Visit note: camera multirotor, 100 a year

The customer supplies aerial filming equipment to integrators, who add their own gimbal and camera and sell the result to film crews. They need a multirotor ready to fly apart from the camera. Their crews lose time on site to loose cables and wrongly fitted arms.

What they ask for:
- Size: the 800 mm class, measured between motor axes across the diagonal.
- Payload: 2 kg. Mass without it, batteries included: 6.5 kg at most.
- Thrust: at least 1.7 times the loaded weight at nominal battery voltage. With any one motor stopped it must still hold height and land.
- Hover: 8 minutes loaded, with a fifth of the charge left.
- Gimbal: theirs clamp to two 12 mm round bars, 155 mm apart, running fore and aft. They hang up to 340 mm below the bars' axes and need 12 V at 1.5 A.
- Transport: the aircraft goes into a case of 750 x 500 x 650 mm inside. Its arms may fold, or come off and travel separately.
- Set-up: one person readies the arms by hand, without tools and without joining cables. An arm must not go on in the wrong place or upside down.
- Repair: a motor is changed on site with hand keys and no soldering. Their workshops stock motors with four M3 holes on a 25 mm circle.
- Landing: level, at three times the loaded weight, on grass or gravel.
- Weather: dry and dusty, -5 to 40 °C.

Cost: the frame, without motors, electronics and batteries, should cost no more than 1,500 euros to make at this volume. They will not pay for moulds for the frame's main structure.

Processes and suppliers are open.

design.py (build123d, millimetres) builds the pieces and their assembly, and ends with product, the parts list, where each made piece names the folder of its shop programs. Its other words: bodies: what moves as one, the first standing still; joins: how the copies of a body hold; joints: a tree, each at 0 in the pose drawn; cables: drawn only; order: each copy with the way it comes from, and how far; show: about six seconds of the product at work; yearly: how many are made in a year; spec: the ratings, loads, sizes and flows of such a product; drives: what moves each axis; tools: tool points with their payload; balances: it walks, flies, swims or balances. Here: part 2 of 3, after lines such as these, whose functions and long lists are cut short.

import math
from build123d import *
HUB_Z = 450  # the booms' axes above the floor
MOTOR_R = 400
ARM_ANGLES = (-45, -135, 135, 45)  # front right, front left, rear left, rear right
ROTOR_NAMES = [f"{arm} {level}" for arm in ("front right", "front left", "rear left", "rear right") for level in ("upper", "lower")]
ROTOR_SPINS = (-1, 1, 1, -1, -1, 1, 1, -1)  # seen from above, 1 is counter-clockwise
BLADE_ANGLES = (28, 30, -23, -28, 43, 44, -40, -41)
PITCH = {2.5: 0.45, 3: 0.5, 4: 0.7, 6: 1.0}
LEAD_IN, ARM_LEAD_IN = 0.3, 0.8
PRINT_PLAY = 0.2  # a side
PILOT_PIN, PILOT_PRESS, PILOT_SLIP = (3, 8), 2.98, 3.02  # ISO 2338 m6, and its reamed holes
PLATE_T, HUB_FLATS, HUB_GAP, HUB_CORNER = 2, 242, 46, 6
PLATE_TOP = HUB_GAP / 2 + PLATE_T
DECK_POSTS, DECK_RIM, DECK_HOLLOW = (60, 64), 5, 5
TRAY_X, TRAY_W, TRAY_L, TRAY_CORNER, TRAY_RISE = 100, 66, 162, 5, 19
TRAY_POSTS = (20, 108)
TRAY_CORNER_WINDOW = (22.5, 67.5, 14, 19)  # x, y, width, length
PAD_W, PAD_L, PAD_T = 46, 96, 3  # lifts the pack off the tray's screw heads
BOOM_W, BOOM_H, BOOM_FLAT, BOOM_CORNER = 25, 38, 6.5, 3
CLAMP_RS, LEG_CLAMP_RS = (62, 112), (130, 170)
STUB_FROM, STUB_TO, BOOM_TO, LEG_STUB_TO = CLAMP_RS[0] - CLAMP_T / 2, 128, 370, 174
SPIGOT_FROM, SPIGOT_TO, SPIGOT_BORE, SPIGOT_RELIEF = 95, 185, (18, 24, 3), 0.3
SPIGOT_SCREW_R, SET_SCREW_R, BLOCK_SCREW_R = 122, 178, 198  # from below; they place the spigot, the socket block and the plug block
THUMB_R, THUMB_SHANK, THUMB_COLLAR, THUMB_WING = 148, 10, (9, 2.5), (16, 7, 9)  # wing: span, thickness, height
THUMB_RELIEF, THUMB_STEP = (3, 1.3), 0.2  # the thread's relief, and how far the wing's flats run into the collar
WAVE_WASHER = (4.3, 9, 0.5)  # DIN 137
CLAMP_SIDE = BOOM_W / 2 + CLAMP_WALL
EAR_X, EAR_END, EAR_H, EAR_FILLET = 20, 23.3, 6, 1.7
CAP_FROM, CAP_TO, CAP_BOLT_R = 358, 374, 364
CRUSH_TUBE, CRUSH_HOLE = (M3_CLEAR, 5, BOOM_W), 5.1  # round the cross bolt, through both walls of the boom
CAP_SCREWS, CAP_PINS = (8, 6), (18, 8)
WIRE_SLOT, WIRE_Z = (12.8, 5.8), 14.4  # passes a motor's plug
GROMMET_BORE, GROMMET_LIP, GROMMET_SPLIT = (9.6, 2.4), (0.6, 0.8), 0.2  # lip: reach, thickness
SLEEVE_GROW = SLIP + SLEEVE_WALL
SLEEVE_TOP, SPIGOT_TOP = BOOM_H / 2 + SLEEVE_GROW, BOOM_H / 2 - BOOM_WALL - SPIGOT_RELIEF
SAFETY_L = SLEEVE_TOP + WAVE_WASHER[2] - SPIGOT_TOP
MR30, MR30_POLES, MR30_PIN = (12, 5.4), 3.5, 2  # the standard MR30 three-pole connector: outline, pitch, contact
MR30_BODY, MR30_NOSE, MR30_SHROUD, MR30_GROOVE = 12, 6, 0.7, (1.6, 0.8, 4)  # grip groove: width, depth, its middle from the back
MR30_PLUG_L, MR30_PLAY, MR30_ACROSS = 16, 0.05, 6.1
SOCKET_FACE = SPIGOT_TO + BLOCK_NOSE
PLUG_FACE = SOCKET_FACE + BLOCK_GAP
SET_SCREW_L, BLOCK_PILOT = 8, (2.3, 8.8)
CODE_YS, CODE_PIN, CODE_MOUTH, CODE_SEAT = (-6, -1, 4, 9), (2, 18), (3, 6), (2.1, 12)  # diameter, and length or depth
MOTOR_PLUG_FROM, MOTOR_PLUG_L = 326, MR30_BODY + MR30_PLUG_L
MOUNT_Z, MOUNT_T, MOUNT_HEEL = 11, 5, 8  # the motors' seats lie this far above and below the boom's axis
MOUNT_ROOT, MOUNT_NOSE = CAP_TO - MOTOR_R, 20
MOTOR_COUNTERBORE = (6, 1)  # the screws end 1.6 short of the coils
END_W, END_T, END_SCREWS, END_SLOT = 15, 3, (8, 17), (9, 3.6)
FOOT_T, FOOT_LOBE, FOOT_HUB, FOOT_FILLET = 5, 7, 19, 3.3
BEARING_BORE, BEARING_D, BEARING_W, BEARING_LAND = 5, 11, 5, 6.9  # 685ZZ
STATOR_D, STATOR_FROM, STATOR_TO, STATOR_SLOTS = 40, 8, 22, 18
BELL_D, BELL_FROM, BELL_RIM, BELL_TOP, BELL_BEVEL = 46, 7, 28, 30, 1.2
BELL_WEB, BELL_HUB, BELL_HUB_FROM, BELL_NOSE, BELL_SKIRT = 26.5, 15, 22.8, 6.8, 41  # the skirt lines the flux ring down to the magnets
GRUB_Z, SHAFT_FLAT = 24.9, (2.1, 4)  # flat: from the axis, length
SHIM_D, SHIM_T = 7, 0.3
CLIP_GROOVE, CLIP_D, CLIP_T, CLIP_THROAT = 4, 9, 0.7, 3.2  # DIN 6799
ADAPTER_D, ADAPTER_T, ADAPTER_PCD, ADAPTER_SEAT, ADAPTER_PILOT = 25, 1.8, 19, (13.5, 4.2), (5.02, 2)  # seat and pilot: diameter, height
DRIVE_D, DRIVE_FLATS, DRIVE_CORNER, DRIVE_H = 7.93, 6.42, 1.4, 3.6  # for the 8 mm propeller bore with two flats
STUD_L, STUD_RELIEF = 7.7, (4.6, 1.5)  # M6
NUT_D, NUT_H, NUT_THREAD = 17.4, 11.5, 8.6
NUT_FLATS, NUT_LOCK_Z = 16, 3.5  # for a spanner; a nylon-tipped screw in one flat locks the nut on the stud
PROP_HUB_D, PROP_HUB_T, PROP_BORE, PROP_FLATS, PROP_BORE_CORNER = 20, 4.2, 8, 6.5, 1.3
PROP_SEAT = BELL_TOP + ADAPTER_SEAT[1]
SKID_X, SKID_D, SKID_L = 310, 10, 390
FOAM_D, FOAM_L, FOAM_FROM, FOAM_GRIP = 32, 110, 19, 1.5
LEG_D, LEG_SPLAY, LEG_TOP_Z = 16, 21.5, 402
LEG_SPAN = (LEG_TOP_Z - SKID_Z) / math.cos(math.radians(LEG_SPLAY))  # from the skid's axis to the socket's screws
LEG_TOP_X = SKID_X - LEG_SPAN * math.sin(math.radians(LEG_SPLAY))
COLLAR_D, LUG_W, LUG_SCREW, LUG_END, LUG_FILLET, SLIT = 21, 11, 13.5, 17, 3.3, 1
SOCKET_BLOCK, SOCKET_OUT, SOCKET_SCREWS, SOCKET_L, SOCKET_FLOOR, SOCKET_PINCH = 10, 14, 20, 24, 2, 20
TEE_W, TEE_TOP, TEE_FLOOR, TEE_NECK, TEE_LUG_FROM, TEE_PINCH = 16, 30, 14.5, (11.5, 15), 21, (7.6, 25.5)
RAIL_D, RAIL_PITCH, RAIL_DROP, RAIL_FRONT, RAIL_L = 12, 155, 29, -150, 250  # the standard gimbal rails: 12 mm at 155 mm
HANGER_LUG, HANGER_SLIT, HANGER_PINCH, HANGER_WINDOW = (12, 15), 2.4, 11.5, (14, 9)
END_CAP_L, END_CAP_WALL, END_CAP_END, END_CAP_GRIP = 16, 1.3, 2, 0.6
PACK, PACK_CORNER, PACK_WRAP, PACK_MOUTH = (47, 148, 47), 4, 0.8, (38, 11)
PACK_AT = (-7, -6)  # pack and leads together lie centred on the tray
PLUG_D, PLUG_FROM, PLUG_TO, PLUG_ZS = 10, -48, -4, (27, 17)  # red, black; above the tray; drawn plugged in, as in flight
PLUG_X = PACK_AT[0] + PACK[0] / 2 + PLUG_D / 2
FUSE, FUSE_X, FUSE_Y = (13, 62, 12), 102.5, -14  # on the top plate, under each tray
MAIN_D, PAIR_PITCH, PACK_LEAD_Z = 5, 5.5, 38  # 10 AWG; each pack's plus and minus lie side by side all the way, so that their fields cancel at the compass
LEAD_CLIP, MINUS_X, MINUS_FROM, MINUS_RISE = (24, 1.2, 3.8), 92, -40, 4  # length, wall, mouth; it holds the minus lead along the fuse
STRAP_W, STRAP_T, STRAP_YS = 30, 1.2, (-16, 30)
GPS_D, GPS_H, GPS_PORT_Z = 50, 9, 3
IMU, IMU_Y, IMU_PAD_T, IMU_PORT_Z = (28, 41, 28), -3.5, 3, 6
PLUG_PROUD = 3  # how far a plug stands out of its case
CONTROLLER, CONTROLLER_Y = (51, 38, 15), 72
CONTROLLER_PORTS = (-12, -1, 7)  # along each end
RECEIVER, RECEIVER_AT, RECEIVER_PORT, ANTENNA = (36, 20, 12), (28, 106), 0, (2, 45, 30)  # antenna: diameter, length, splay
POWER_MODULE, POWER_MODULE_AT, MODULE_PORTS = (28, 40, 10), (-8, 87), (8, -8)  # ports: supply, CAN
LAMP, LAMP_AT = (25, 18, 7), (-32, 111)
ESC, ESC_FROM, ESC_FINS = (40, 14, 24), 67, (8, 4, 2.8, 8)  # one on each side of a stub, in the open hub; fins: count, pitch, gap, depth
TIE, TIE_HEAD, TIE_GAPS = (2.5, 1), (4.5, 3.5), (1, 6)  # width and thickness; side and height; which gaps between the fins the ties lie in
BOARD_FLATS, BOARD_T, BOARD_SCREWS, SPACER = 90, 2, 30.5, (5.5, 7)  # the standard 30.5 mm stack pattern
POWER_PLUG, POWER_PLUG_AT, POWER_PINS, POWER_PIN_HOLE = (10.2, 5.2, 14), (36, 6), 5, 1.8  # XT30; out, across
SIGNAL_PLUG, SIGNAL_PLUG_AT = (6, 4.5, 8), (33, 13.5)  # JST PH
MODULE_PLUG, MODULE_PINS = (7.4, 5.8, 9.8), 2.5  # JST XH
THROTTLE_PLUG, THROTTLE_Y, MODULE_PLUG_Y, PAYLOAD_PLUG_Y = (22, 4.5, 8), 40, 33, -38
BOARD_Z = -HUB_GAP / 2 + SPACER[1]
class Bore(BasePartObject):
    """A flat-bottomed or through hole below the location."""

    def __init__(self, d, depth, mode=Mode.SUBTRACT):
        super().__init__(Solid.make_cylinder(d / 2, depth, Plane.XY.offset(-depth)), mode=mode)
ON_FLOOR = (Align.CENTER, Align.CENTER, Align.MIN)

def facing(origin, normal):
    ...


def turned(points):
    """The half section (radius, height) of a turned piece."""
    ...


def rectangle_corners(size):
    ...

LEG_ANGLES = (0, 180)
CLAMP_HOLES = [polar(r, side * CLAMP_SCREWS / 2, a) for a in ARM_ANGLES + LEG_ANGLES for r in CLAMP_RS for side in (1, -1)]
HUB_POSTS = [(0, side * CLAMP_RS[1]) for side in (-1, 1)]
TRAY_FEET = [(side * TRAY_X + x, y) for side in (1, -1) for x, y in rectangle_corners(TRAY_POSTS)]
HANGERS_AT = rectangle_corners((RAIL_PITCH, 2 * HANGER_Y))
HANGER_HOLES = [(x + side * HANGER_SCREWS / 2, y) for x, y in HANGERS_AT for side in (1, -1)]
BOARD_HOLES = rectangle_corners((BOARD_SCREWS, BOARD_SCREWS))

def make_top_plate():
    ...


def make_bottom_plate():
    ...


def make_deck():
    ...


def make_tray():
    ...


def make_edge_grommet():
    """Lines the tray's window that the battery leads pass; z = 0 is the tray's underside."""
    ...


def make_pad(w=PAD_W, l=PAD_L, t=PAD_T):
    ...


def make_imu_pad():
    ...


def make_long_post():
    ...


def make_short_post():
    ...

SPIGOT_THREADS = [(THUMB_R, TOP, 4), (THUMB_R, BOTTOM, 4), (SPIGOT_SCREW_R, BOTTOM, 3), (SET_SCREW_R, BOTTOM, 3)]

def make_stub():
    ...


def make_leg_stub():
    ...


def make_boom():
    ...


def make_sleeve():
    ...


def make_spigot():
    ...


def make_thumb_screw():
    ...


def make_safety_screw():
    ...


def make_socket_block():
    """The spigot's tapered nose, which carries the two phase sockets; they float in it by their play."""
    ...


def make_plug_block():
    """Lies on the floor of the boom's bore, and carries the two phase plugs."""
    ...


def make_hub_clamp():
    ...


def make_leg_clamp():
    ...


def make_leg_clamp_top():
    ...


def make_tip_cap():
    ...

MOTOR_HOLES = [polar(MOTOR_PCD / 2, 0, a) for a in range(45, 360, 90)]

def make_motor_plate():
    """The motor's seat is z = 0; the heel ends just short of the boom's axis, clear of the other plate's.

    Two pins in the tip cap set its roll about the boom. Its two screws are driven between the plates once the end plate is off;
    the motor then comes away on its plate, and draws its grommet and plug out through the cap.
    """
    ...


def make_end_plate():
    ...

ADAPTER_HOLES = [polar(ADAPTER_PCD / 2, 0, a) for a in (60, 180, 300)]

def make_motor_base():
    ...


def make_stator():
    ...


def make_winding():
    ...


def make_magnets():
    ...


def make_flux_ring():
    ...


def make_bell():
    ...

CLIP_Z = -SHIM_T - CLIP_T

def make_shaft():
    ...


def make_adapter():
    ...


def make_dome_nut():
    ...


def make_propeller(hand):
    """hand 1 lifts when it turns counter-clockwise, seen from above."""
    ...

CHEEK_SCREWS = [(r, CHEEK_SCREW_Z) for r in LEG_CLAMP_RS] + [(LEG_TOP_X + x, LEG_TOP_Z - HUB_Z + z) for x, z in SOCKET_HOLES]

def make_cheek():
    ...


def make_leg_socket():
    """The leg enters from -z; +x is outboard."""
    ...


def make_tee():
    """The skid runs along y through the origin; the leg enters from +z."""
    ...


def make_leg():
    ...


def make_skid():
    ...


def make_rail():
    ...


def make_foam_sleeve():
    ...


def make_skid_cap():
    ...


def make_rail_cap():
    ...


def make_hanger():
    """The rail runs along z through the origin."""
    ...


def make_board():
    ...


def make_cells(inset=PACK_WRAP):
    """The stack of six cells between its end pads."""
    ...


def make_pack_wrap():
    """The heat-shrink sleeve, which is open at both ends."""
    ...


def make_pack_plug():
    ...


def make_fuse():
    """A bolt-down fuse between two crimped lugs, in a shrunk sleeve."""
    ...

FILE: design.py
def make_lead_clip():
    """The lead runs along y through the origin; the foot below it is stuck to the top plate."""
    length, wall, mouth = LEAD_CLIP
    with BuildPart() as clip:
        with BuildSketch(Plane.XZ):
            Circle(MAIN_D / 2 + wall)
            with Locations((0, wall / 2 - MINUS_RISE)):
                Rectangle(MAIN_D + 2 * wall, wall)
            Circle(MAIN_D / 2, mode=Mode.SUBTRACT)
            Rectangle(mouth, MAIN_D, align=(Align.CENTER, Align.MIN), mode=Mode.SUBTRACT)
        extrude(amount=length / 2, both=True)
    return clip.part


def make_strap():
    """Drawn tight round pack, plugs and tray; y = 0 is the tray's top."""
    left, right, top, r = PACK_AT[0] - PACK[0] / 2, PACK_AT[0] + PACK[0] / 2, PAD_T + PACK[2], PACK_CORNER
    rollers = [(TRAY_W / 2, -PLATE_T, 0), (TRAY_W / 2, 0, 0), (PLUG_X, PLUG_ZS[0], PLUG_D / 2), (right - r, top - r, r), (left + r, top - r, r), (-TRAY_W / 2, 0, 0), (-TRAY_W / 2, -PLATE_T, 0)]
    with BuildPart() as strap:
        for grow, mode in ((STRAP_T, Mode.ADD), (0, Mode.SUBTRACT)):
            extrude(belt_outline([(x, y, radius + grow) for x, y, radius in rollers]), STRAP_W / 2, both=True, mode=mode)
    return strap.part


def belt_outline(rollers):
    """The taut outline round circles (x, y, radius), given counter-clockwise."""
    runs = []
    for (ax, ay, ar), (bx, by, br) in zip(rollers, rollers[1:] + rollers[:1]):
        out = math.atan2(by - ay, bx - ax) - math.acos((ar - br) / math.hypot(bx - ax, by - ay))
        runs.append(((ax + ar * math.cos(out), ay + ar * math.sin(out)), (bx + br * math.cos(out), by + br * math.sin(out)), br))
    with BuildSketch() as outline:
        with BuildLine():
            for (start, end, radius), (following, _, _) in zip(runs, runs[1:] + runs[:1]):
                Line(start, end)
                if radius:
                    RadiusArc(end, following, -radius)
        make_face()
    return outline.sketch


def cased_unit(size, sockets=(), corner=2):
    """A small cased board. sockets: (middle, the way that it faces) of each plug that stands in it."""
    with BuildPart() as unit:
        Box(*size, align=ON_FLOOR)
        fillet(unit.edges().filter_by(Axis.Z), corner)
        chamfer(unit.faces().sort_by(Axis.Z)[-1].edges(), 0.8)
        for middle, way in sockets:
            with Locations(Plane(middle, x_dir=(0, 0, 1), z_dir=way)):
                Box(4.5, 7, 2 * PLUG_PROUD)
    return unit.part


def make_controller():
    return cased_unit(CONTROLLER, [((side * CONTROLLER[0] / 2, y, CONTROLLER[2] / 2), (side, 0, 0)) for side in (1, -1) for y in CONTROLLER_PORTS])


def make_imu():
    return cased_unit(IMU, [((0, -IMU[1] / 2, IMU_PORT_Z), (0, -1, 0))])


def make_power_module():
    return cased_unit(POWER_MODULE, [((x, -POWER_MODULE[1] / 2, POWER_MODULE[2] / 2), (0, -1, 0)) for x in MODULE_PORTS])


def make_lamp():
    body = cased_unit(LAMP, [((0, -LAMP[1] / 2, LAMP[2] / 2), (0, -1, 0))])
    with BuildPart() as lamp:
        add(body)
        with Locations((0, 0, LAMP[2])):
            Cone(6, 4, 2, align=ON_FLOOR)
        with Locations((0, LAMP[1] / 2, LAMP[2] / 2)):
            Box(7.5, 10, 2.5, mode=Mode.SUBTRACT)  # micro USB
    return lamp.part


def make_receiver():
    body, (d, length, splay) = cased_unit(RECEIVER, [((RECEIVER_PORT, -RECEIVER[1] / 2, RECEIVER[2] / 2), (0, -1, 0))]), ANTENNA
    with BuildPart() as receiver:
        add(body)
        for side in (1, -1):
            with Locations(facing((side * 5, RECEIVER[1] / 2 - 2, RECEIVER[2] - 3), Vector(0, 1, 0).rotate(Axis.Z, -side * splay))):
                Cylinder(d / 2, length, align=ON_FLOOR)
    return receiver.part


def make_gps():
    r = GPS_D / 2
    with BuildPart() as gps:
        with BuildSketch(Plane.XZ):
            with BuildLine():
                Polyline((0, GPS_H), (0, 0), (r - 1, 0), (r, 1), (r, GPS_H - 4))
                RadiusArc((r, GPS_H - 4), (r - 7, GPS_H), -8.2)
                Line((r - 7, GPS_H), (0, GPS_H))
            make_face()
        revolve(axis=Axis.Z)
        with Locations(facing((0, -r, GPS_PORT_Z), (0, -1, 0))):
            Cylinder(2.4, 2 * PLUG_PROUD)
    return gps.part


ESC_GAP_XS = [ESC[0] - (k + 1) * ESC_FINS[1] + ESC_FINS[2] / 2 for k in range(ESC_FINS[0])]


def make_esc():
    """Board and capacitors under a heat sink with upright fins; y = 0 is the face that lies on the stub, and the leads leave at x = 0."""
    (length, thick, high), (*_, gap, deep) = ESC, ESC_FINS
    with BuildPart() as esc:
        Box(length, thick, high, align=(Align.MIN, Align.MIN, Align.CENTER))
        with Locations(*[(x, thick) for x in ESC_GAP_XS]):
            Box(gap, 2 * deep, high, mode=Mode.SUBTRACT)
    return esc.part


def make_cable_tie():
    """Drawn tight round a stub and both of its speed controllers."""
    (wide, thick), (head, high), root = TIE, TIE_HEAD, BOOM_W / 2 + ESC[1] - ESC_FINS[3]
    crown, top = BOOM_W / 2 - BOOM_FLAT - BOOM_CORNER * math.tan(math.radians(22.5)), BOOM_H / 2 - BOOM_CORNER
    half = [(crown, -top, BOOM_CORNER), (root, -ESC[2] / 2, 0), (root, ESC[2] / 2, 0), (crown, top, BOOM_CORNER)]
    outside, inside = (belt_outline([(side * x, side * y, radius + grow) for side in (1, -1) for x, y, radius in half]) for grow in (thick, 0))
    with BuildPart() as tie:
        extrude(outside, wide / 2, both=True)
        extrude(inside, wide / 2, both=True, mode=Mode.SUBTRACT)
        with Locations((0, BOOM_H / 2)):
            Box(head, high, head, align=(Align.CENTER, Align.MIN, Align.CENTER))
    return tie.part


MR30_CONTACTS = [(0, pole * MR30_POLES) for pole in (-1, 0, 1)]


def mr30_outline(inset=0):
    with BuildSketch() as outline:
        SlotOverall(*(size - 2 * inset for size in MR30), rotation=90)
    return outline.sketch


def mr30_body(length, grooves):
    """A connector's body below z = 0, with grip grooves at the heights."""
    (groove, deep, _), outline = MR30_GROOVE, mr30_outline()
    band = outline - mr30_outline(deep)
    with BuildPart() as body:
        extrude(outline, -length)
        for z in grooves:
            extrude(Pos(0, 0, z) * band, groove / 2, both=True, mode=Mode.SUBTRACT)
    return body.part


def make_phase_socket():
    body, nose = mr30_body(MR30_BODY, [MR30_GROOVE[2] - MR30_BODY]), mr30_outline(MR30_SHROUD + MR30_PLAY)
    with BuildPart() as socket:
        add(body)
        extrude(nose, MR30_NOSE)
        chamfer(socket.faces().sort_by(Axis.Z)[-1].edges(), 0.5)
        with Locations(*[(x, y, MR30_NOSE) for x, y in MR30_CONTACTS]):
            Bore(MR30_PIN, MR30_NOSE)
    return socket.part


def make_phase_plug():
    body, mouth = mr30_body(MR30_PLUG_L, [MR30_GROOVE[2] - MR30_PLUG_L]), mr30_outline(MR30_SHROUD)
    with BuildPart() as plug:
        add(body)
        extrude(mouth, -MR30_NOSE, mode=Mode.SUBTRACT)
        chamfer(plug.faces().sort_by(Axis.Z)[-1].inner_wires()[0].edges(), LEAD_IN)
        with Locations(*[(x, y, -MR30_NOSE) for x, y in MR30_CONTACTS]):
            Cylinder(MR30_PIN / 2, MR30_NOSE - 1, align=ON_FLOOR)
    return plug.part


def make_motor_plug():
    return mr30_body(MOTOR_PLUG_L, [-MR30_GROOVE[2], MR30_GROOVE[2] - MOTOR_PLUG_L])


def keyed_plug(size):
    """A mated plug and socket, with one end bevelled as its key."""
    with BuildPart() as plug:
        Box(*size, align=ON_FLOOR)
        chamfer(plug.edges().filter_by(Axis.Z).group_by(Axis.X)[0], size[1] / 4)
        with BuildSketch(Plane.XY.offset(size[2] / 2)):
            Rectangle(size[0] + 1, size[1] + 1)
            Rectangle(size[0] - 0.6, size[1] - 0.6, mode=Mode.SUBTRACT)
        extrude(amount=0.4, mode=Mode.SUBTRACT)
    return plug.part


# ================================================================ standard parts
def hex_socket(flats):
    with BuildSketch() as socket:
        RegularPolygon(flats / 2, 6, major_radius=False)
    return socket.sketch


def shank(d, length):
    return [(0, -length), (0.38 * d, -length), (d / 2, 0.12 * d - length), (d / 2, 0)]


def make_button_screw(d, length):
    head, high, key = {2.5: (4.7, 1.4, 1.5), 3: (5.7, 1.65, 2)}[d]
    with BuildPart() as screw:
        with BuildSketch(Plane.XZ):
            with BuildLine():
                Polyline((0.22 * head, high), (0, high), *shank(d, length), (head / 2, 0), (head / 2, 0.15 * high))
                RadiusArc((head / 2, 0.15 * high), (0.22 * head, high), -0.55 * head)
            make_face()
        revolve(axis=Axis.Z)
        extrude(Pos(0, 0, high) * hex_socket(key), -0.6 * high, mode=Mode.SUBTRACT)
    return screw.part


def make_cap_screw(length):
    with BuildPart() as screw:
        revolve(turned([*shank(3, length), (2.75, 0), (2.75, 2.7), (2.5, 3), (0, 3)]), Axis.Z)
        extrude(Pos(0, 0, 3) * hex_socket(2.5), -1.65, mode=Mode.SUBTRACT)
    return screw.part


def make_tapping_screw():
    """ST2.9 x 9.5, pan head."""
    with BuildPart() as screw:
        revolve(turned([(0, -9.5), (0.3, -9.5), (1.45, -7.2), (1.45, 0), (2.75, 0), (2.75, 1.4), (1.8, 2.4), (0, 2.4)]), Axis.Z)
        with Locations((0, 0, 2.4)), PolarLocations(0, 2, angular_range=180):
            Box(3, 0.6, 2.6, mode=Mode.SUBTRACT)
    return screw.part


def make_grub_screw(d, length):
    with BuildPart() as screw:
        revolve(turned([*shank(d, length), (0, 0)]), Axis.Z)
        extrude(hex_socket({2.5: 1.3, 3: 1.5}[d]), -1.6, mode=Mode.SUBTRACT)
    return screw.part


def make_pin(d, length):
    with BuildPart() as pin:
        Cylinder(d / 2, length, align=ON_FLOOR)
        chamfer(pin.edges().filter_by(GeomType.CIRCLE), d / 10)
    return pin.part


def make_lock_nut():
    with BuildPart() as nut:
        extrude(hex_socket(5.5), 2.4)
        with Locations((0, 0, 2.4)):
            Cone(2.6, 2.2, 1.6, align=ON_FLOOR)
        Hole(3 / 2)
    return nut.part


def make_spacer():
    with BuildPart() as spacer:
        extrude(hex_socket(SPACER[0]), SPACER[1])
        Hole(3 / 2)
    return spacer.part


def ring(bore, d, height):
    with BuildPart() as part:
        Cylinder(d / 2, height, align=ON_FLOOR)
        Hole(bore / 2)
    return part.part


def make_grommet():
    """Split, so that it goes round a motor's leads behind their plug, and grips them in a slot of the tip cap; z = 0 is the cap's inner face."""
    wall, (length, width), (lip, thick) = CAP_TO - BOOM_TO, WIRE_SLOT, GROMMET_LIP
    with BuildPart() as grommet:
        for size, start, end, mode in (((length + 2 * lip, width), -thick, 0, Mode.ADD), (WIRE_SLOT, 0, wall, Mode.ADD), ((length + 2 * lip, width), wall, wall + thick, Mode.ADD),
                                       (GROMMET_BORE, -thick, wall + thick, Mode.SUBTRACT)):
            with BuildSketch(Plane.XY.offset(start)):
                SlotOverall(*size)
            extrude(amount=end - start, mode=mode)
        Box(GROMMET_SPLIT, width, 4 * wall, align=(Align.CENTER, Align.MAX, Align.CENTER), mode=Mode.SUBTRACT)
    return grommet.part


def make_clip():
    with BuildPart() as clip:
        with BuildSketch():
            Circle(CLIP_D / 2)
            Circle(CLIP_GROOVE / 2, mode=Mode.SUBTRACT)
            Rectangle(CLIP_D, CLIP_THROAT, align=(Align.MIN, Align.CENTER), mode=Mode.SUBTRACT)
        extrude(amount=CLIP_T)
    return clip.part


# ================================================================ places
HUB = Pos(0, 0, HUB_Z)
OVER = Rot(180, 0, 0)
ALONG = Plane.YZ.location  # lays a piece's z along the arm, with its y up
ARMS = [HUB * Rot(0, 0, a) for a in ARM_ANGLES]
SIDES = [HUB * Rot(0, 0, a) for a in LEG_ANGLES]
HALVES = [arm * half for arm in ARMS for half in (Location(), OVER)]  # each arm's upper and lower half
MOTORS = [half * Pos(MOTOR_R, 0, MOUNT_Z) for half in HALVES]
ROTORS = [motor * Rot(0, 0, (angle - ARM_ANGLES[k // 2]) * (-1) ** k) for k, (motor, angle) in enumerate(zip(MOTORS, BLADE_ANGLES))]
PROPS = [rotor * Pos(0, 0, PROP_SEAT + PROP_HUB_T / 2) * (OVER if k % 2 else Location()) for k, rotor in enumerate(ROTORS)]
BEARINGS = [motor * Pos(0, 0, z) for motor in MOTORS for z in (0, STATOR_TO - BEARING_W)]
HUB_CLAMPS = [arm * Pos(r, 0, 0) * half * ALONG for arm in ARMS + SIDES for r in CLAMP_RS for half in (Location(), OVER)]
LEG_TOPS = [side * Pos(r, 0, 0) * ALONG for side in SIDES for r in LEG_CLAMP_RS]
LEG_CLAMPS = [top * Rot(0, 0, 180) for top in LEG_TOPS]
EAR_SCREWS = [clamp * facing((EAR_X, EAR_H, 0), (0, 1, 0)) for clamp in HUB_CLAMPS + LEG_TOPS + LEG_CLAMPS]
SOCKETS = [side * Pos(LEG_TOP_X, 0, LEG_TOP_Z - HUB_Z) * Rot(0, -LEG_SPLAY, 0) for side in SIDES]
TEES = [socket * Pos(0, 0, -LEG_SPAN) for socket in SOCKETS]
SKID_ENDS = [tee * Rot(turn, 0, 0) for tee in TEES for turn in (-90, 90)]
HANGERS = [HUB * Pos(x, y, -PLATE_TOP - RAIL_DROP) * Rot(0, 0, 0 if x > 0 else 180) * Rot(90, 0, 0) for x, y in HANGERS_AT]
RAILS = [HUB * Pos(side * RAIL_PITCH / 2, RAIL_FRONT + END_CAP_END, -PLATE_TOP - RAIL_DROP) * Rot(-90, 0, 0) for side in (1, -1)]
TRAYS = [HUB * Pos(side * TRAY_X, 0, PLATE_TOP + TRAY_RISE + PLATE_T) for side in (1, -1)]
DECK = HUB * Pos(0, 0, PLATE_TOP + HUB_GAP)
BOARD = HUB * Pos(0, 0, BOARD_Z + BOARD_T)
SOCKET_BLOCKS = [arm * Pos(SOCKET_FACE, 0, 0) * ALONG for arm in ARMS]
PLUG_BLOCKS = [arm * Pos(PLUG_FACE, 0, 0) * Rot(0, 0, 180) * ALONG for arm in ARMS]
CODE_PINS = [Pos(0, y, -CODE_SEAT[1]) for y in CODE_YS]


def on_board(k, at):
    """The place of speed controller k's socket."""
    return BOARD * Rot(0, 0, ARM_ANGLES[k // 2]) * Pos(at[0], at[1] * (-1) ** k)


if __name__ == "__main__":
    top_plate, bottom_plate, deck, tray, pad, imu_pad = make_top_plate(), make_bottom_plate(), make_deck(), make_tray(), make_pad(), make_imu_pad()
    long_post, short_post, hub_clamp, leg_clamp, leg_clamp_top = make_long_post(), make_short_post(), make_hub_clamp(), make_leg_clamp(), make_leg_clamp_top()
    stub, leg_stub, boom, sleeve, spigot = make_stub(), make_leg_stub(), make_boom(), make_sleeve(), make_spigot()
    thumb_screw, safety_screw, socket_block, plug_block = make_thumb_screw(), make_safety_screw(), make_socket_block(), make_plug_block()
    tip_cap, motor_plate, end_plate = make_tip_cap(), make_motor_plate(), make_end_plate()
    motor_base, stator, winding, magnets, flux_ring, bell = make_motor_base(), make_stator(), make_winding(), make_magnets(), make_flux_ring(), make_bell()
    shaft, adapter, dome_nut, propeller = make_shaft(), make_adapter(), make_dome_nut(), {hand: make_propeller(hand) for hand in (1, -1)}
    cheek, leg_socket, tee, leg, skid, foam_sleeve = make_cheek(), make_leg_socket(), make_tee(), make_leg(), make_skid(), make_foam_sleeve()
    rail, hanger, skid_cap, rail_cap = make_rail(), make_hanger(), make_skid_cap(), make_rail_cap()
    cells, pack_wrap, pack_plug, strap, esc, spacer = make_cells(), make_pack_wrap(), make_pack_plug(), make_strap(), make_esc(), make_spacer()
    phase_socket, phase_plug, motor_plug, power_plug, signal_plug = make_phase_socket(), make_phase_plug(), make_motor_plug(), keyed_plug(POWER_PLUG), keyed_plug(SIGNAL_PLUG)
    inner_ring, outer_ring = ring(BEARING_BORE, BEARING_LAND, BEARING_W), ring(BEARING_LAND + 0.4, BEARING_D, BEARING_W)
    shim, clip, grub_screw, lock_nut = ring(BEARING_BORE + 0.05, SHIM_D, SHIM_T), make_clip(), make_grub_screw(2.5, 5), make_lock_nut()
    grommet, edge_grommet, crush_tube, wave_washer = make_grommet(), make_edge_grommet(), ring(*CRUSH_TUBE), ring(*WAVE_WASHER)
    fuse, lead_clip, cable_tie = make_fuse(), make_lead_clip(), make_cable_tie()
    pilot_pin, code_pin, set_screw, tapping_screw = make_pin(*PILOT_PIN), make_pin(*CODE_PIN), make_grub_screw(3, SET_SCREW_L), make_tapping_screw()
    m3 = {length: make_button_screw(3, length) for length in (5, 6, 8)}
    m25 = {length: make_button_screw(2.5, length) for length in (5, 8)}
    cap_screw = {length: make_cap_screw(length) for length in (10, 12, 16, 35)}
    cap_side = BOOM_W / 2 + SLEEVE_GROW

    assembly = Compound(children=[
        HUB * Pos(0, 0, -PLATE_TOP) * bottom_plate,  # Bottom plate-1
        HUB * Pos(0, 0, HUB_GAP / 2) * top_plate,  # Top plate-1
        *[HUB * Pos(x, y, -HUB_GAP / 2) * long_post for x, y in HUB_POSTS],  # Long post
        *[HUB * Pos(x, y, PLATE_TOP) * long_post for x, y in rectangle_corners(DECK_POSTS)],  # Long post
        *[HUB * Pos(x, y, PLATE_TOP) * short_post for x, y in TRAY_FEET],  # Short post
        *[HUB * Pos(x, y, PLATE_TOP) * m3[8] for x, y in CLAMP_HOLES + HUB_POSTS],  # Top screw
        *[HUB * Pos(x, y, -PLATE_TOP) * OVER * m3[8] for x, y in CLAMP_HOLES + HUB_POSTS],  # Bottom screw
        *[HUB * Pos(x, y, HUB_GAP / 2) * OVER * m3[8] for x, y in rectangle_corners(DECK_POSTS) + TRAY_FEET],  # Post screw
        DECK * deck,  # Deck-1
        *[DECK * Pos(x, y, PLATE_T) * m3[8] for x, y in rectangle_corners(DECK_POSTS)],  # Deck screw
        *[place * Pos(0, 0, -PLATE_T) * tray for place in TRAYS],  # Tray
        *[place * Pos(x, y) * m3[8] for place in TRAYS for x, y in rectangle_corners(TRAY_POSTS)],  # Tray screw
        *[place * Pos(TRAY_CORNER_WINDOW[0], -TRAY_CORNER_WINDOW[1], -PLATE_T) * edge_grommet for place in TRAYS],  # Edge grommet
        *[place * Pos(PACK_AT[0], 0) * pad for place in TRAYS],  # Battery pad
        *[place * hub_clamp for place in HUB_CLAMPS],  # Hub clamp
        *[place * leg_clamp_top for place in LEG_TOPS],  # Leg clamp top
        *[place * leg_clamp for place in LEG_CLAMPS],  # Leg clamp
        *[place * cap_screw[12] for place in EAR_SCREWS],  # Clamp screw
        *[arm * ALONG * stub for arm in ARMS],  # Boom stub
        *[arm * ALONG * spigot for arm in ARMS],  # Spigot
        *[arm * Pos(SPIGOT_SCREW_R, 0, -BOOM_H / 2) * OVER * m3[6] for arm in ARMS],  # Spigot screw
        *[place * socket_block for place in SOCKET_BLOCKS],  # Socket block
        *[arm * Pos(SET_SCREW_R, 0, PRINT_PLAY - SPIGOT_TOP) * OVER * set_screw for arm in ARMS],  # Socket block screw
        *[place * CODE_PINS[k] * code_pin for k, place in enumerate(SOCKET_BLOCKS)],  # Stub code pin
        *[arm * ALONG * boom for arm in ARMS],  # Boom
        *[arm * ALONG * sleeve for arm in ARMS],  # Sleeve
        *[place * plug_block for place in PLUG_BLOCKS],  # Plug block
        *[arm * Pos(BLOCK_SCREW_R, 0, -BOOM_H / 2) * OVER * tapping_screw for arm in ARMS],  # Plug block screw
        *[place * hole * code_pin for k, place in enumerate(PLUG_BLOCKS) for hole in CODE_PINS[:k] + CODE_PINS[k + 1:]],  # Arm code pin
        *[arm * OVER * Pos(THUMB_R, 0, SLEEVE_TOP) * wave_washer for arm in ARMS],  # Wave washer
        *[arm * OVER * Pos(THUMB_R, 0, SLEEVE_TOP + WAVE_WASHER[2]) * Rot(0, 0, 90) * thumb_screw for arm in ARMS],  # Thumb screw
        *[arm * Pos(THUMB_R, 0, SPIGOT_TOP + SAFETY_L) * Rot(0, 0, 90) * safety_screw for arm in ARMS],  # Safety screw
        *[arm * Pos(CAP_FROM, 0, 0) * ALONG * tip_cap for arm in ARMS],  # Tip cap
        *[arm * facing((BOOM_TO, y, z), (1, 0, 0)) * pilot_pin for arm in ARMS for y, z in rectangle_corners(CAP_PINS)],  # Mount pin
        *[half * Pos(BOOM_TO, 0, WIRE_Z) * ALONG * grommet for half in HALVES],  # Grommet
        *[arm * facing((CAP_BOLT_R, -CRUSH_TUBE[2] / 2, 0), (0, 1, 0)) * crush_tube for arm in ARMS],  # Crush tube
        *[arm * facing((CAP_BOLT_R, cap_side, 0), (0, 1, 0)) * cap_screw[35] for arm in ARMS],  # Cross bolt
        *[arm * facing((CAP_BOLT_R, -cap_side, 0), (0, -1, 0)) * lock_nut for arm in ARMS],  # Cross nut
        *[motor * motor_plate for motor in MOTORS[:4]],  # Front motor plate
        *[motor * motor_plate for motor in MOTORS[4:]],  # Rear motor plate
        *[arm * facing((CAP_TO + MOUNT_HEEL, y, z), (1, 0, 0)) * cap_screw[12] for arm in ARMS for y, z in rectangle_corners(CAP_SCREWS)],  # Mount screw
        *[arm * Pos(MOTOR_R + MOUNT_NOSE, 0, 0) * ALONG * end_plate for arm in ARMS[:2]],  # Front end plate
        *[arm * Pos(MOTOR_R + MOUNT_NOSE, 0, 0) * ALONG * end_plate for arm in ARMS[2:]],  # Rear end plate
        *[arm * facing((MOTOR_R + MOUNT_NOSE + END_T, y, z), (1, 0, 0)) * m25[8] for arm in ARMS for y, z in rectangle_corners(END_SCREWS)],  # End screw
        *[motor * motor_base for motor in MOTORS],  # Motor base
        *[motor * Pos(x, y, MOTOR_COUNTERBORE[1] - MOUNT_T) * OVER * m3[8] for motor in MOTORS for x, y in MOTOR_HOLES],  # Motor screw
        *[motor * stator for motor in MOTORS],  # Stator
        *[motor * winding for motor in MOTORS],  # Winding
        *[place * outer_ring for place in BEARINGS],  # Bearing outer ring
        *[place * inner_ring for place in BEARINGS],  # Bearing inner ring
        *[rotor * shaft for rotor in ROTORS],  # Shaft
        *[rotor * Pos(0, 0, -SHIM_T) * shim for rotor in ROTORS],  # Shim
        *[rotor * Pos(0, 0, CLIP_Z) * clip for rotor in ROTORS],  # Clip
        *[rotor * bell for rotor in ROTORS],  # Bell
        *[rotor * facing((SHAFT_FLAT[0] + 5, 0, GRUB_Z), (1, 0, 0)) * grub_screw for rotor in ROTORS],  # Grub screw
        *[rotor * flux_ring for rotor in ROTORS],  # Flux ring
        *[rotor * magnets for rotor in ROTORS],  # Magnets
        *[rotor * Pos(0, 0, BELL_TOP) * adapter for rotor in ROTORS],  # Propeller adapter
        *[rotor * Pos(x, y, BELL_TOP + ADAPTER_T) * m25[5] for rotor in ROTORS for x, y in ADAPTER_HOLES],  # Adapter screw
        *[place * propeller[1] for place, spin in zip(PROPS, ROTOR_SPINS) if spin > 0],  # Propeller CCW
        *[place * propeller[-1] for place, spin in zip(PROPS, ROTOR_SPINS) if spin < 0],  # Propeller CW
        *[rotor * Pos(0, 0, PROP_SEAT + PROP_HUB_T) * dome_nut for rotor in ROTORS],  # Dome nut

        *[rotor * facing((0, NUT_FLATS / 2, PROP_SEAT + PROP_HUB_T + NUT_LOCK_Z), (0, 1, 0)) * grub_screw for rotor in ROTORS],  # Nut lock screw
        *[side * ALONG * leg_stub for side in SIDES],  # Leg stub
        *[side * Pos(0, y, 0) * Rot(90, 0, 0) * cheek for side in SIDES for y in (CLAMP_SIDE + PLATE_T, -CLAMP_SIDE)],  # Leg cheek
        *[side * facing((x, way * (CLAMP_SIDE + PLATE_T), z), (0, way, 0)) * m3[6] for side in SIDES for way in (1, -1) for x, z in CHEEK_SCREWS],  # Cheek screw
        *[place * leg_socket for place in SOCKETS],  # Leg socket
        *[place * facing((-LUG_SCREW, -LUG_W / 2, -SOCKET_PINCH), (0, -1, 0)) * cap_screw[10] for place in SOCKETS],  # Socket screw
        *[place * Pos(0, 0, TEE_FLOOR) * leg for place in TEES],  # Leg
        *[place * tee for place in TEES],  # Tee
        *[place * facing((LUG_W / 2, LUG_SCREW, TEE_PINCH[1]), (1, 0, 0)) * cap_screw[10] for place in TEES],  # Tee screw
        *[place * facing((TEE_W / 2, 0, TEE_PINCH[0]), (1, 0, 0)) * cap_screw[16] for place in TEES],  # Skid screw
        *[place * Pos(0, 0, -SKID_L / 2) * skid for place in SKID_ENDS[::2]],  # Skid
        *[place * Pos(0, 0, FOAM_FROM) * foam_sleeve for place in SKID_ENDS],  # Foam sleeve
        *[place * Pos(0, 0, SKID_L / 2) * skid_cap for place in SKID_ENDS],  # Skid cap
        *[place * hanger for place in HANGERS],  # Rail hanger
        *[HUB * Pos(x, y, -HUB_GAP / 2) * m3[8] for x, y in HANGER_HOLES],  # Hanger screw
        *[place * facing((HANGER_LUG[0] / 2, -HANGER_PINCH, 0), (1, 0, 0)) * cap_screw[12] for place in HANGERS],  # Rail screw
        *[place * rail for place in RAILS],  # Rail
        *[place * end * rail_cap for place in RAILS for end in (OVER, Pos(0, 0, RAIL_L))],  # Rail cap
        HUB * Pos(0, 0, BOARD_Z) * make_board(),  # Power board-1
        *[HUB * Pos(x, y, -HUB_GAP / 2) * spacer for x, y in BOARD_HOLES],  # Board spacer
        *[HUB * Pos(x, y, -PLATE_TOP) * OVER * m3[5] for x, y in BOARD_HOLES],  # Spacer screw
        *[BOARD * Pos(x, y) * m3[5] for x, y in BOARD_HOLES],  # Board screw
        *[on_board(k, POWER_PLUG_AT) * power_plug for k in range(8)],  # Power plug
        *[on_board(k, SIGNAL_PLUG_AT) * signal_plug for k in range(8)],  # Signal plug
        BOARD * Pos(0, MODULE_PLUG_Y) * keyed_plug(MODULE_PLUG),  # Module plug-1
        BOARD * Pos(0, THROTTLE_Y) * keyed_plug(THROTTLE_PLUG),  # Throttle plug-1
        *[half * Pos(ESC_FROM, BOOM_W / 2, 0) * esc for half in HALVES],  # Speed controller
        *[arm * Pos(ESC_FROM + ESC_GAP_XS[gap], 0, 0) * ALONG * cable_tie for arm in ARMS for gap in TIE_GAPS],  # Cable tie
        *[place * Pos(side * MR30_ACROSS, 0) * phase_socket for place in SOCKET_BLOCKS for side in (1, -1)],  # Phase socket
        *[place * Pos(side * MR30_ACROSS, 0) * phase_plug for place in PLUG_BLOCKS for side in (-1, 1)],  # Phase plug
        *[half * Pos(MOTOR_PLUG_FROM + MOTOR_PLUG_L, 0, WIRE_Z) * ALONG * Rot(0, 0, 90) * motor_plug for half in HALVES],  # Motor plug
        HUB * Pos(0, IMU_Y, PLATE_TOP) * imu_pad,  # IMU pad-1
        HUB * Pos(0, IMU_Y, PLATE_TOP + IMU_PAD_T) * make_imu(),  # IMU-1
        DECK * Pos(0, 0, PLATE_T) * make_gps(),  # GPS-1
        HUB * Pos(0, CONTROLLER_Y, PLATE_TOP) * make_controller(),  # Flight controller-1
        HUB * Pos(*RECEIVER_AT, -HUB_GAP / 2) * make_receiver(),  # Receiver-1
        HUB * Pos(*POWER_MODULE_AT, -HUB_GAP / 2) * make_power_module(),  # Power module-1
        HUB * Pos(*LAMP_AT, -PLATE_TOP) * Rot(0, 180, 0) * make_lamp(),  # Status lamp-1
        *[HUB * Pos(side * FUSE_X, FUSE_Y, PLATE_TOP) * fuse for side in (1, -1)],  # Fuse
        *[HUB * Pos(side * MINUS_X, 0, PLATE_TOP + MINUS_RISE) * lead_clip for side in (1, -1)],  # Lead clip
        *[place * Pos(*PACK_AT, PAD_T) * cells for place in TRAYS],  # Battery
        *[place * Pos(*PACK_AT, PAD_T) * pack_wrap for place in TRAYS],  # Battery sleeve
        *[place * Pos(PLUG_X, PLUG_TO, PLUG_ZS[0]) * Rot(90, 0, 0) * pack_plug for place in TRAYS],  # Plus plug
        *[place * Pos(PLUG_X, PLUG_TO, PLUG_ZS[1]) * Rot(90, 0, 0) * pack_plug for place in TRAYS],  # Minus plug
        *[place * Pos(0, y) * Rot(90, 0, 0) * strap for place in TRAYS for y in STRAP_YS],  # Strap
    ])


# ================================================================ product
def made(folder, material, finish, **more):
    return {"folder": folder, "material": material, "finish": finish, **more}


def thread(size, start, end, male=False):
    return {"male": male, "d": size, "pitch": PITCH[size], "from": start, "to": end}


ALU, ALU_STRONG, ALU_PROFILE = "aluminium 6061-T6", "aluminium 7075-T6", "aluminium 6063-T6"
LAMINATE = "phenolic laminate"
CARBON, RED, BRIGHT, BLACK = "#262626 plastic", "#c4122a anodised aluminium", "aluminium", "#1c1c1e anodised aluminium"
MOTOR = "brushless outrunner motor 4014, complete and balanced, 330 rpm/V, 22.2 V 21 A"
PROPELLER = "carbon fibre propeller 16 x 5.5 inch, balanced, 8 mm bore with two flats"
BATTERY = "lithium polymer battery 6S 22.2 V 5000 mAh 35C"
# Screws into metal are set with medium thread locker: M3 to 0.6 N m, M2.5 to 0.4. The dome nuts take 3 N m, and the thumb and safety screws 0.4 by hand.
SCREWS = {
    "ISO7380 M3x5": ("Spacer screw", "Board screw"),
    "ISO7380 M3x6": ("Cheek screw", "Spigot screw"),
    "ISO7380 M3x8": ("Top screw", "Bottom screw", "Post screw", "Deck screw", "Motor screw", "Tray screw", "Hanger screw"),
    "ISO7380 M2.5x5": ("Adapter screw",),
    "ISO7380 M2.5x8": ("End screw",),
    "ISO4762 M3x10": ("Socket screw", "Tee screw"),
    "ISO4762 M3x12": ("Clamp screw", "Mount screw", "Rail screw"),
    "ISO4762 M3x16": ("Skid screw",),
    "ISO4762 M3x35": ("Cross bolt",),
    "DIN137 M4": ("Wave washer",),
    "ISO10511 M3": ("Cross nut",),
    "ISO4026 M3x8": ("Socket block screw",),
    "TAPPING 2.9x9.5": ("Plug block screw",),
    "ISO2338 2x18": ("Stub code pin", "Arm code pin"),
    "ISO2338 3x8": ("Mount pin",),
}
pieces = {
    "Bottom plate": made("bottom_plate", LAMINATE, CARBON),
    "Top plate": made("top_plate", LAMINATE, CARBON),
    "Deck": made("deck", LAMINATE, CARBON),
    "Tray": made("tray", LAMINATE, CARBON),
    "Leg cheek": made("leg_cheek", ALU, BLACK),
    "Long post": made("long_post", ALU, RED),
    "Short post": made("short_post", ALU, RED),
    "Battery pad": made("battery_pad", "rubber EPDM", "black rubber"),
    "IMU pad": made("imu_pad", "foam", "black foam"),
    "Hub clamp": made("hub_clamp", ALU_STRONG, BRIGHT),
    "Leg clamp top": made("leg_clamp_top", ALU_STRONG, BRIGHT),
    "Leg clamp": made("leg_clamp", ALU_STRONG, BRIGHT),
    "Boom stub": made("boom_stub", LAMINATE, CARBON),
    "Leg stub": made("leg_stub", LAMINATE, CARBON),
    "Boom": made("boom", LAMINATE, CARBON),
    "Spigot": made("spigot", ALU_PROFILE, BRIGHT, threads=[thread(size, [0, wall[1] * SPIGOT_BORE[1] / 2, r], [0, wall[1] * SPIGOT_TOP, r]) for r, wall, size in SPIGOT_THREADS]),
    "Sleeve": made("sleeve", ALU, BRIGHT),
    "Thumb screw": made("thumb_screw", ALU_STRONG, RED, threads=[thread(4, [0, 0, -THUMB_RELIEF[1]], [0, 0, -THUMB_SHANK], True)]),
    "Safety screw": made("safety_screw", ALU_STRONG, RED, threads=[thread(4, [0, 0, -SAFETY_L - THUMB_RELIEF[1]], [0, 0, -THUMB_SHANK], True)]),
    "Socket block": made("socket_block", "PA12", "black plastic"),
    "Plug block": made("plug_block", "PA12", "black plastic"),
    "Tip cap": made("tip_cap", ALU, BRIGHT),
    "Front motor plate": made("motor_plate", ALU, RED),
    "Rear motor plate": made("motor_plate", ALU, BRIGHT),
    "Front end plate": made("end_plate", ALU, RED),
    "Rear end plate": made("end_plate", ALU, BRIGHT),
    "Propeller adapter": made("adapter", ALU_STRONG, BLACK, threads=[thread(6, [0, 0, ADAPTER_SEAT[1] + DRIVE_H + STUD_RELIEF[1]], [0, 0, ADAPTER_SEAT[1] + DRIVE_H + STUD_L], True)]),
    "Dome nut": made("dome_nut", ALU, RED, threads=[thread(6, [0, 0, 0], [0, 0, NUT_THREAD]), thread(2.5, [0, NUT_FLATS / 2, NUT_LOCK_Z], [0, 3, NUT_LOCK_Z])]),
    "Leg socket": made("leg_socket", ALU_STRONG, BRIGHT),
    "Tee": made("tee", ALU_STRONG, BRIGHT),
    "Leg": made("leg", ALU, BLACK),
    "Skid": made("skid", LAMINATE, CARBON),
    "Rail": made("rail", LAMINATE, CARBON),
    "Rail hanger": made("rail_hanger", ALU_STRONG, BRIGHT),
    "Foam sleeve": made("foam_sleeve", "foam", "black foam"),
    "Skid cap": made("skid_cap", "rubber EPDM", "black rubber"),
    "Rail cap": made("rail_cap", "rubber EPDM", "black rubber"),
    "Power board": made("power_board", "FR4", "black plastic"),
    "Motor base": {"bought": MOTOR, "material": ALU, "finish": BRIGHT, "grams": 9, "threads": [thread(3, [x, y, 0], [x, y, FOOT_T]) for x, y in MOTOR_HOLES]},
    "Bell": {"bought": MOTOR, "material": ALU, "finish": BLACK, "grams": 14, "threads": [thread(2.5, [x, y, BELL_TOP], [x, y, BELL_WEB]) for x, y in ADAPTER_HOLES]},
    "Flux ring": {"bought": MOTOR, "material": "mild steel S235", "finish": "blackened steel", "grams": 26},
    "Shaft": {"bought": MOTOR, "material": "stainless steel 420", "finish": "stainless steel", "grams": 5},
    "Stator": {"bought": MOTOR, "material": "electrical steel", "finish": "dark grey paint", "grams": 56},
    "Winding": {"bought": MOTOR, "material": "copper", "finish": "copper", "grams": 34},
    "Magnets": {"bought": MOTOR, "material": "NdFeB", "finish": "nickel", "grams": 18},
    "Bearing outer ring": {"bought": MOTOR, "finish": "steel", "grams": 1.4},
    "Bearing inner ring": {"bought": MOTOR, "finish": "steel", "grams": 0.6},
    "Shim": {"bought": MOTOR, "material": "brass", "finish": "brass", "grams": 0.05},
    "Clip": {"bought": MOTOR, "finish": "blackened steel", "grams": 0.2},
    "Grub screw": {"bought": MOTOR, "finish": "blackened steel", "grams": 0.15},
    "Propeller CCW": {"bought": f"{PROPELLER}, counter-clockwise", "material": "carbon fibre", "finish": CARBON, "grams": 28},
    "Propeller CW": {"bought": f"{PROPELLER}, clockwise", "material": "carbon fibre", "finish": CARBON, "grams": 28},
    "Grommet": {"bought": "split oval rubber grommet for a 4 mm wall", "material": "rubber EPDM", "finish": "black rubber", "grams": 0.3},
    "Edge grommet": {"bought": "rubber grommet for a 14 x 19 opening in a 2 mm wall", "material": "rubber EPDM", "finish": "black rubber", "grams": 0.6},
    "Crush tube": {"bought": "round aluminium spacer 5 x 3.2 x 25", "material": ALU, "finish": BRIGHT, "grams": 0.8},
    "Nut lock screw": {"bought": "nylon-tipped set screw M2.5 x 5", "finish": "blackened steel", "grams": 0.1, "threads": [thread(2.5, [0, 0, 0], [0, 0, -5], True)]},
    "Board spacer": {"bought": "aluminium hexagon spacer M3 x 7", "material": ALU, "finish": BLACK, "grams": 0.4, "threads": [thread(3, [0, 0, 0], [0, 0, SPACER[1]])]},
    "Speed controller": {"bought": "brushless speed controller 6S 25.2 V 40 A, with heat sink and low-ESR capacitor", "finish": BLACK, "grams": 26},
    "Cable tie": {"bought": "heat-stabilised nylon cable tie 2.5 x 160", "material": "PA6", "finish": "black plastic", "flexible": True, "grams": 0.4},
    "Phase socket": {"bought": "MR30 three-pole socket, 30 A peak", "finish": "yellow plastic", "grams": 1.5},
    "Phase plug": {"bought": "MR30 three-pole plug, 30 A peak", "finish": "yellow plastic", "grams": 1.5},
    # These plugs are drawn mated with their sockets, each pair as one piece; on the board only the socket is soldered
    "Power plug": {"bought": "XT30 plug and socket, 30 A peak", "finish": "yellow plastic", "grams": 2},
    "Motor plug": {"bought": "MR30 three-pole plug and socket, 30 A peak", "finish": "yellow plastic", "grams": 3},
    "Signal plug": {"bought": "JST PH two-pole plug and socket, 2 A", "finish": "white plastic", "grams": 0.3},
    "Module plug": {"bought": "JST XH two-pole plug and socket, 3 A", "finish": "white plastic", "grams": 0.5},
    "Throttle plug": {"bought": "JST PH ten-pole plug and socket, 2 A", "finish": "white plastic", "grams": 1.2},
    "Flight controller": {"bought": "multirotor flight controller, eight outputs, 5 V 2 W", "finish": "#b8b8ba plastic", "grams": 37},
    "IMU": {"bought": "inertial measurement unit with barometer, CAN, 5 V", "finish": "#a9a6a6 plastic", "grams": 42},
    "GPS": {"bought": "GPS receiver and compass, CAN, 5 V", "finish": "white plastic", "grams": 24},
    "Receiver": {"bought": "2.4 GHz radio receiver with two antennas, 5 V", "finish": "black plastic", "grams": 11},
    "Power module": {"bought": "power module with battery monitor, 25.2 V to 5 V 3 A", "finish": "dark grey plastic", "grams": 24},
    "Status lamp": {"bought": "status lamp unit with USB port, 5 V", "finish": "white plastic", "grams": 9},
    # The packs' balance leads, which only the charger uses, are left off
    "Battery": {"bought": BATTERY, "finish": "white plastic", "grams": 705},
    "Battery sleeve": {"bought": BATTERY, "finish": "#4a4646 plastic", "grams": 15},
    "Plus plug": {"bought": "XT150 bullet plug and socket, red, 60 A, 130 A peak", "material": "PA6", "finish": "red plastic", "grams": 9},
    "Minus plug": {"bought": "XT150 bullet plug and socket, black, 60 A, 130 A peak", "material": "PA6", "finish": "black plastic", "grams": 9},
    "Fuse": {"bought": "in-line MIDI fuse 32 V 100 A, with lugs and sleeve", "finish": "black plastic", "grams": 20},
    "Lead clip": {"bought": "self-adhesive nylon clip for a 5 mm lead", "material": "PA6", "finish": "black plastic", "grams": 0.5},
    "Strap": {"bought": "hook-and-loop battery strap 30 mm", "material": "fabric", "finish": "black fabric", "flexible": True, "grams": 6},
    **{name: {"bought": size, "finish": "stainless steel"} for size, names in SCREWS.items() for name in names},
}


def copies(name, count, block=0):
    """The names of one block of a piece's copies."""
    return [f"{name}-{block * count + k + 1}" for k in range(count)]


def one(name, k=0):
    return f"{name}-{k + 1}"


def at(place, *point):
    return [round(v, 3) for v in (place * Pos(*point)).position]


def way(place, *direction):
    return [round(v, 5) for v in (place * Pos(*direction)).position - place.position]


def put(names, place=HUB, direction=(0, 0, 1), travel=20):
    return {"put": [names] if isinstance(names, str) else names, "from": way(place, *direction), "travel": travel}


def first(name):
    return {"put": [name]}


UP, DOWN, OUT, IN, LEFT, RIGHT = (0, 0, 1), (0, 0, -1), (1, 0, 0), (-1, 0, 0), (0, 1, 0), (0, -1, 0)
PROPELLER_NAMES = [one("Propeller CCW" if spin > 0 else "Propeller CW", ROTOR_SPINS[:k].count(spin)) for k, spin in enumerate(ROTOR_SPINS)]
MOTOR_PLATE_NAMES = copies("Front motor plate", 4) + copies("Rear motor plate", 4)
END_PLATE_NAMES = copies("Front end plate", 2) + copies("Rear end plate", 2)
TUBE_NAMES = copies("Boom stub", 4) + copies("Leg stub", 2)

bodies = {"frame": ["Bottom plate-1"]}
for k, name in enumerate(ROTOR_NAMES):
    spinning = ("Shaft", "Shim", "Clip", "Bell", "Grub screw", "Flux ring", "Magnets", "Propeller adapter", "Dome nut", "Nut lock screw")
    bodies[f"{name} rotor"] = [*(one(piece, k) for piece in spinning), *copies("Bearing inner ring", 2, k), *copies("Adapter screw", 3, k), PROPELLER_NAMES[k]]

# Avionics, speed controllers, fuses, lead clips and pads are stuck on with double-sided tape, and peel off
# The straps are closed by their hooks and loops, and the cable ties by their ratchets
joins = [["IMU pad-1", "Top plate-1", "glue"], ["IMU-1", "IMU pad-1", "glue"], ["GPS-1", "Deck-1", "glue"], ["Flight controller-1", "Top plate-1", "glue"],
         *([name, "Bottom plate-1", "glue"] for name in ("Receiver-1", "Power module-1", "Status lamp-1")),
         *([name, "Top plate-1", "glue"] for name in (*copies("Fuse", 2), *copies("Lead clip", 2))),
         *([name, "Power board-1", "solder"] for name in (*copies("Power plug", 8), *copies("Signal plug", 8), "Module plug-1", "Throttle plug-1"))]
for k in range(8):
    joins += [[one("Speed controller", k), one("Boom stub", k // 2), "glue"], *([one("Cable tie", k), name, "tie"] for name in (one("Boom stub", k // 2), *copies("Speed controller", 2, k // 2))),
              [one("Phase plug", k), one("Plug block", k // 2), "glue"], [one("Grommet", k), one("Tip cap", k // 2), "snap"]]
for k, tube in enumerate(TUBE_NAMES):
    joins += [[name, tube, "clamp"] for name in copies("Hub clamp", 4, k)]
for k in range(4):
    joins += [[one("Spigot", k), one("Boom stub", k), "glue"], [one("Sleeve", k), one("Boom", k), "glue"], [one("Tip cap", k), one("Boom", k), "glue"], [one("Crush tube", k), one("Boom", k), "glue"],
              [one("Stub code pin", k), one("Socket block", k), "glue"], *([name, one("Plug block", k), "glue"] for name in copies("Arm code pin", 3, k)),
              *([name, one("Tip cap", k), "press"] for name in copies("Mount pin", 4, k)),
              [one("Leg clamp top", k), one("Leg stub", k // 2), "clamp"], [one("Leg clamp", k), one("Leg stub", k // 2), "clamp"],
              [one("Foam sleeve", k), one("Skid", k // 2), "press"], [one("Skid cap", k), one("Skid", k // 2), "press"], [one("Rail cap", k), one("Rail", k // 2), "press"],
              [one("Rail hanger", k), one("Rail", HANGERS_AT[k][0] < 0), "clamp"],
              [one("Strap", k), one("Tray", k // 2), "tie"], [one("Strap", k), one("Battery sleeve", k // 2), "tie"]]
for k in range(2):
    joins += [[one("Leg socket", k), one("Leg", k), "clamp"], [one("Tee", k), one("Leg", k), "clamp"], [one("Tee", k), one("Skid", k), "clamp"],
              [one("Battery pad", k), one("Tray", k), "glue"], [one("Edge grommet", k), one("Tray", k), "snap"], [one("Strap", 2 * k), one("Plus plug", k), "tie"]]


def motor_steps(k):
    motor = [*(one(piece, k) for piece in ("Motor base", "Stator", "Winding", "Shaft", "Shim", "Clip", "Bell", "Grub screw", "Flux ring", "Magnets")),
             *copies("Bearing outer ring", 2, k), *copies("Bearing inner ring", 2, k)]
    return [{"group": f"motor {k + 1}", "steps": [first(MOTOR_PLATE_NAMES[k]), put(motor, MOTORS[k]), put(copies("Motor screw", 4, k), MOTORS[k], DOWN),
                                                  put(one("Propeller adapter", k), ROTORS[k]), put(copies("Adapter screw", 3, k), ROTORS[k])]}]


def one_each_side(name, k):
    return [put(copy, ARMS[k], side) for copy, side in zip(copies(name, 2, k), (LEFT, RIGHT))]


def arm_steps(k):
    arm = ARMS[k]
    return [
        {"group": f"plugs {k + 1}", "steps": [first(one("Plug block", k)), *one_each_side("Phase plug", k), put(copies("Arm code pin", 3, k), arm, IN)]},
        {"group": f"cap {k + 1}", "steps": [first(one("Tip cap", k)), put(copies("Mount pin", 4, k), arm, OUT, 10)]},
        {"group": f"arm {k + 1}", "steps": [first(one("Boom", k)), put(one("Sleeve", k), arm, IN, 40), put(f"@plugs {k + 1}", arm, IN, 85), put(one("Plug block screw", k), arm, DOWN),
                                            put(one("Crush tube", k), arm, LEFT, 30), put(f"@cap {k + 1}", arm, OUT), put(one("Cross bolt", k), arm, LEFT, 40), put(one("Cross nut", k), arm, RIGHT, 10),
                                            put(copies("Motor plug", 2, k), arm, OUT, 60), put(copies("Grommet", 2, k), arm, OUT, 10),
                                            put(f"@motor {2 * k + 1}", arm, OUT), put(f"@motor {2 * k + 2}", arm, OUT, 60), put(copies("Mount screw", 4, k), arm, OUT, 55),
                                            put(END_PLATE_NAMES[k], arm, OUT), put(copies("End screw", 4, k), arm, OUT)]},
    ]


def clamp_steps(tops, bottoms, bottom_screws):
    return [put(tops, travel=25), put(bottoms, HUB, DOWN, 25), put(bottom_screws, HUB, DOWN, 30)]


def hub_clamp_steps(k):
    """The clamps still slide on the tube: their upper screws go in once the bottom plate has spaced them."""
    halves = copies("Hub clamp", 4, k)
    return clamp_steps(halves[::2], halves[1::2], copies("Clamp screw", 4, k)[1::2])


def stub_steps(k):
    arm = ARMS[k]
    return [
        {"group": f"sockets {k + 1}", "steps": [first(one("Socket block", k)), *one_each_side("Phase socket", k), put(one("Stub code pin", k), arm, OUT)]},
        {"group": f"stub {k + 1}", "steps": [first(one("Boom stub", k)), put(one("Spigot", k), arm, OUT, 40), put(one("Spigot screw", k), arm, DOWN),
                                             put(f"@sockets {k + 1}", arm, OUT), put(one("Socket block screw", k), arm, DOWN), *one_each_side("Speed controller", k),
                                             {"put": copies("Cable tie", 2, k), "in_place": "wound"}, *hub_clamp_steps(k)]},
    ]


def leg_steps(k):
    side, tee, skid = SIDES[k], TEES[k], SKID_ENDS[2 * k]
    cheeks, screws, ears = copies("Leg cheek", 2, k), copies("Cheek screw", 8, k), len(HUB_CLAMPS) // 2
    return [
        {"group": f"foot {k + 1}", "steps": [first(one("Tee", k)), put(one("Skid", k), skid, UP, 210), put(one("Leg", k), tee), put([one("Tee screw", k), one("Skid screw", k)], tee, OUT, 25),
                                             *(put(one(name, n), SKID_ENDS[n], UP, travel) for name, travel in (("Foam sleeve", 180), ("Skid cap", 20)) for n in (2 * k, 2 * k + 1))]},
        {"group": f"leg {k + 1}", "steps": [first(one("Leg stub", k)), *hub_clamp_steps(4 + k),
                                            *clamp_steps(copies("Leg clamp top", 2, k), copies("Leg clamp", 2, k), copies("Clamp screw", 2, ears + 2 + k)),
                                            put(cheeks[0], side, LEFT), put(screws[:2], side, LEFT), put(one("Leg socket", k), side, RIGHT, 45), put(screws[2:4], side, LEFT),
                                            put(cheeks[1], side, RIGHT), put(screws[4:], side, RIGHT), put(copies("Clamp screw", 2, ears + k), travel=30),
                                            put(f"@foot {k + 1}", tee, DOWN, 30), put(one("Socket screw", k), side, RIGHT, 25)]},
    ]


def rail_steps(k):
    hangers = [n for n, (x, _) in enumerate(HANGERS_AT) if (x < 0) == k]
    return [put(one("Rail", k), HUB, RIGHT, 320), put([one("Rail screw", n) for n in hangers], SIDES[k], OUT), put(one("Rail cap", 2 * k), HUB, RIGHT), put(one("Rail cap", 2 * k + 1), HUB, LEFT)]


order = [
    *(step for k in range(8) for step in motor_steps(k)),
    *(step for k in range(4) for step in arm_steps(k) + stub_steps(k)),
    *(step for k in range(2) for step in leg_steps(k)),
    {"group": "board", "steps": [first("Power board-1"), put([*copies("Power plug", 8), *copies("Signal plug", 8), "Module plug-1", "Throttle plug-1"])]},
    {"group": "top", "steps": [first("Top plate-1"), put(copies("Long post", 6)[2:] + copies("Short post", 8)), put(copies("Post screw", 12), HUB, DOWN)]},
    first("Bottom plate-1"), put(copies("Rail hanger", 4), HUB, DOWN), put(copies("Hanger screw", 8)),
    put(copies("Board spacer", 4)), put(copies("Spacer screw", 4), HUB, DOWN), put("@board"), put(copies("Board screw", 4), travel=30),
    put(["Receiver-1", "Power module-1"]), put("Status lamp-1", HUB, DOWN),
    put([f"@stub {k + 1}" for k in range(4)] + copies("Long post", 2), travel=50), put(["@leg 1", "@leg 2"], travel=50), put(copies("Bottom screw", 26), HUB, DOWN),
    put(copies("Clamp screw", len(HUB_CLAMPS))[::2], travel=30), put("@top", travel=30), put(copies("Top screw", 26), travel=60),
    put(["IMU pad-1", "Flight controller-1"], travel=50), put("IMU-1", travel=50), put("Deck-1"), put(copies("Deck screw", 4)), put("GPS-1"),
    put(copies("Fuse", 2) + copies("Lead clip", 2)), put(copies("Tray", 2)), put(copies("Tray screw", 8)), put(copies("Battery pad", 2) + copies("Edge grommet", 2)),
    *rail_steps(0), *rail_steps(1),
    *(put(f"@arm {k + 1}", arm, OUT, 75) for k, arm in enumerate(ARMS)),
    put(copies("Wave washer", 4), HUB, DOWN), put(copies("Thumb screw", 4), HUB, DOWN), put(copies("Safety screw", 4)),
    put(PROPELLER_NAMES[::2]), put(PROPELLER_NAMES[1::2], HUB, DOWN), put(copies("Dome nut", 8)[::2]), put(copies("Dome nut", 8)[1::2], HUB, DOWN),
    *(put(one("Nut lock screw", k), rotor, LEFT, 10) for k, rotor in enumerate(ROTORS)),
    *(put([one("Battery", k), one("Battery sleeve", k)]) for k in range(2)), put(copies("Minus plug", 2), travel=50), put(copies("Plus plug", 2), travel=50),
    {"put": copies("Strap", 4), "in_place": "wound"},
]
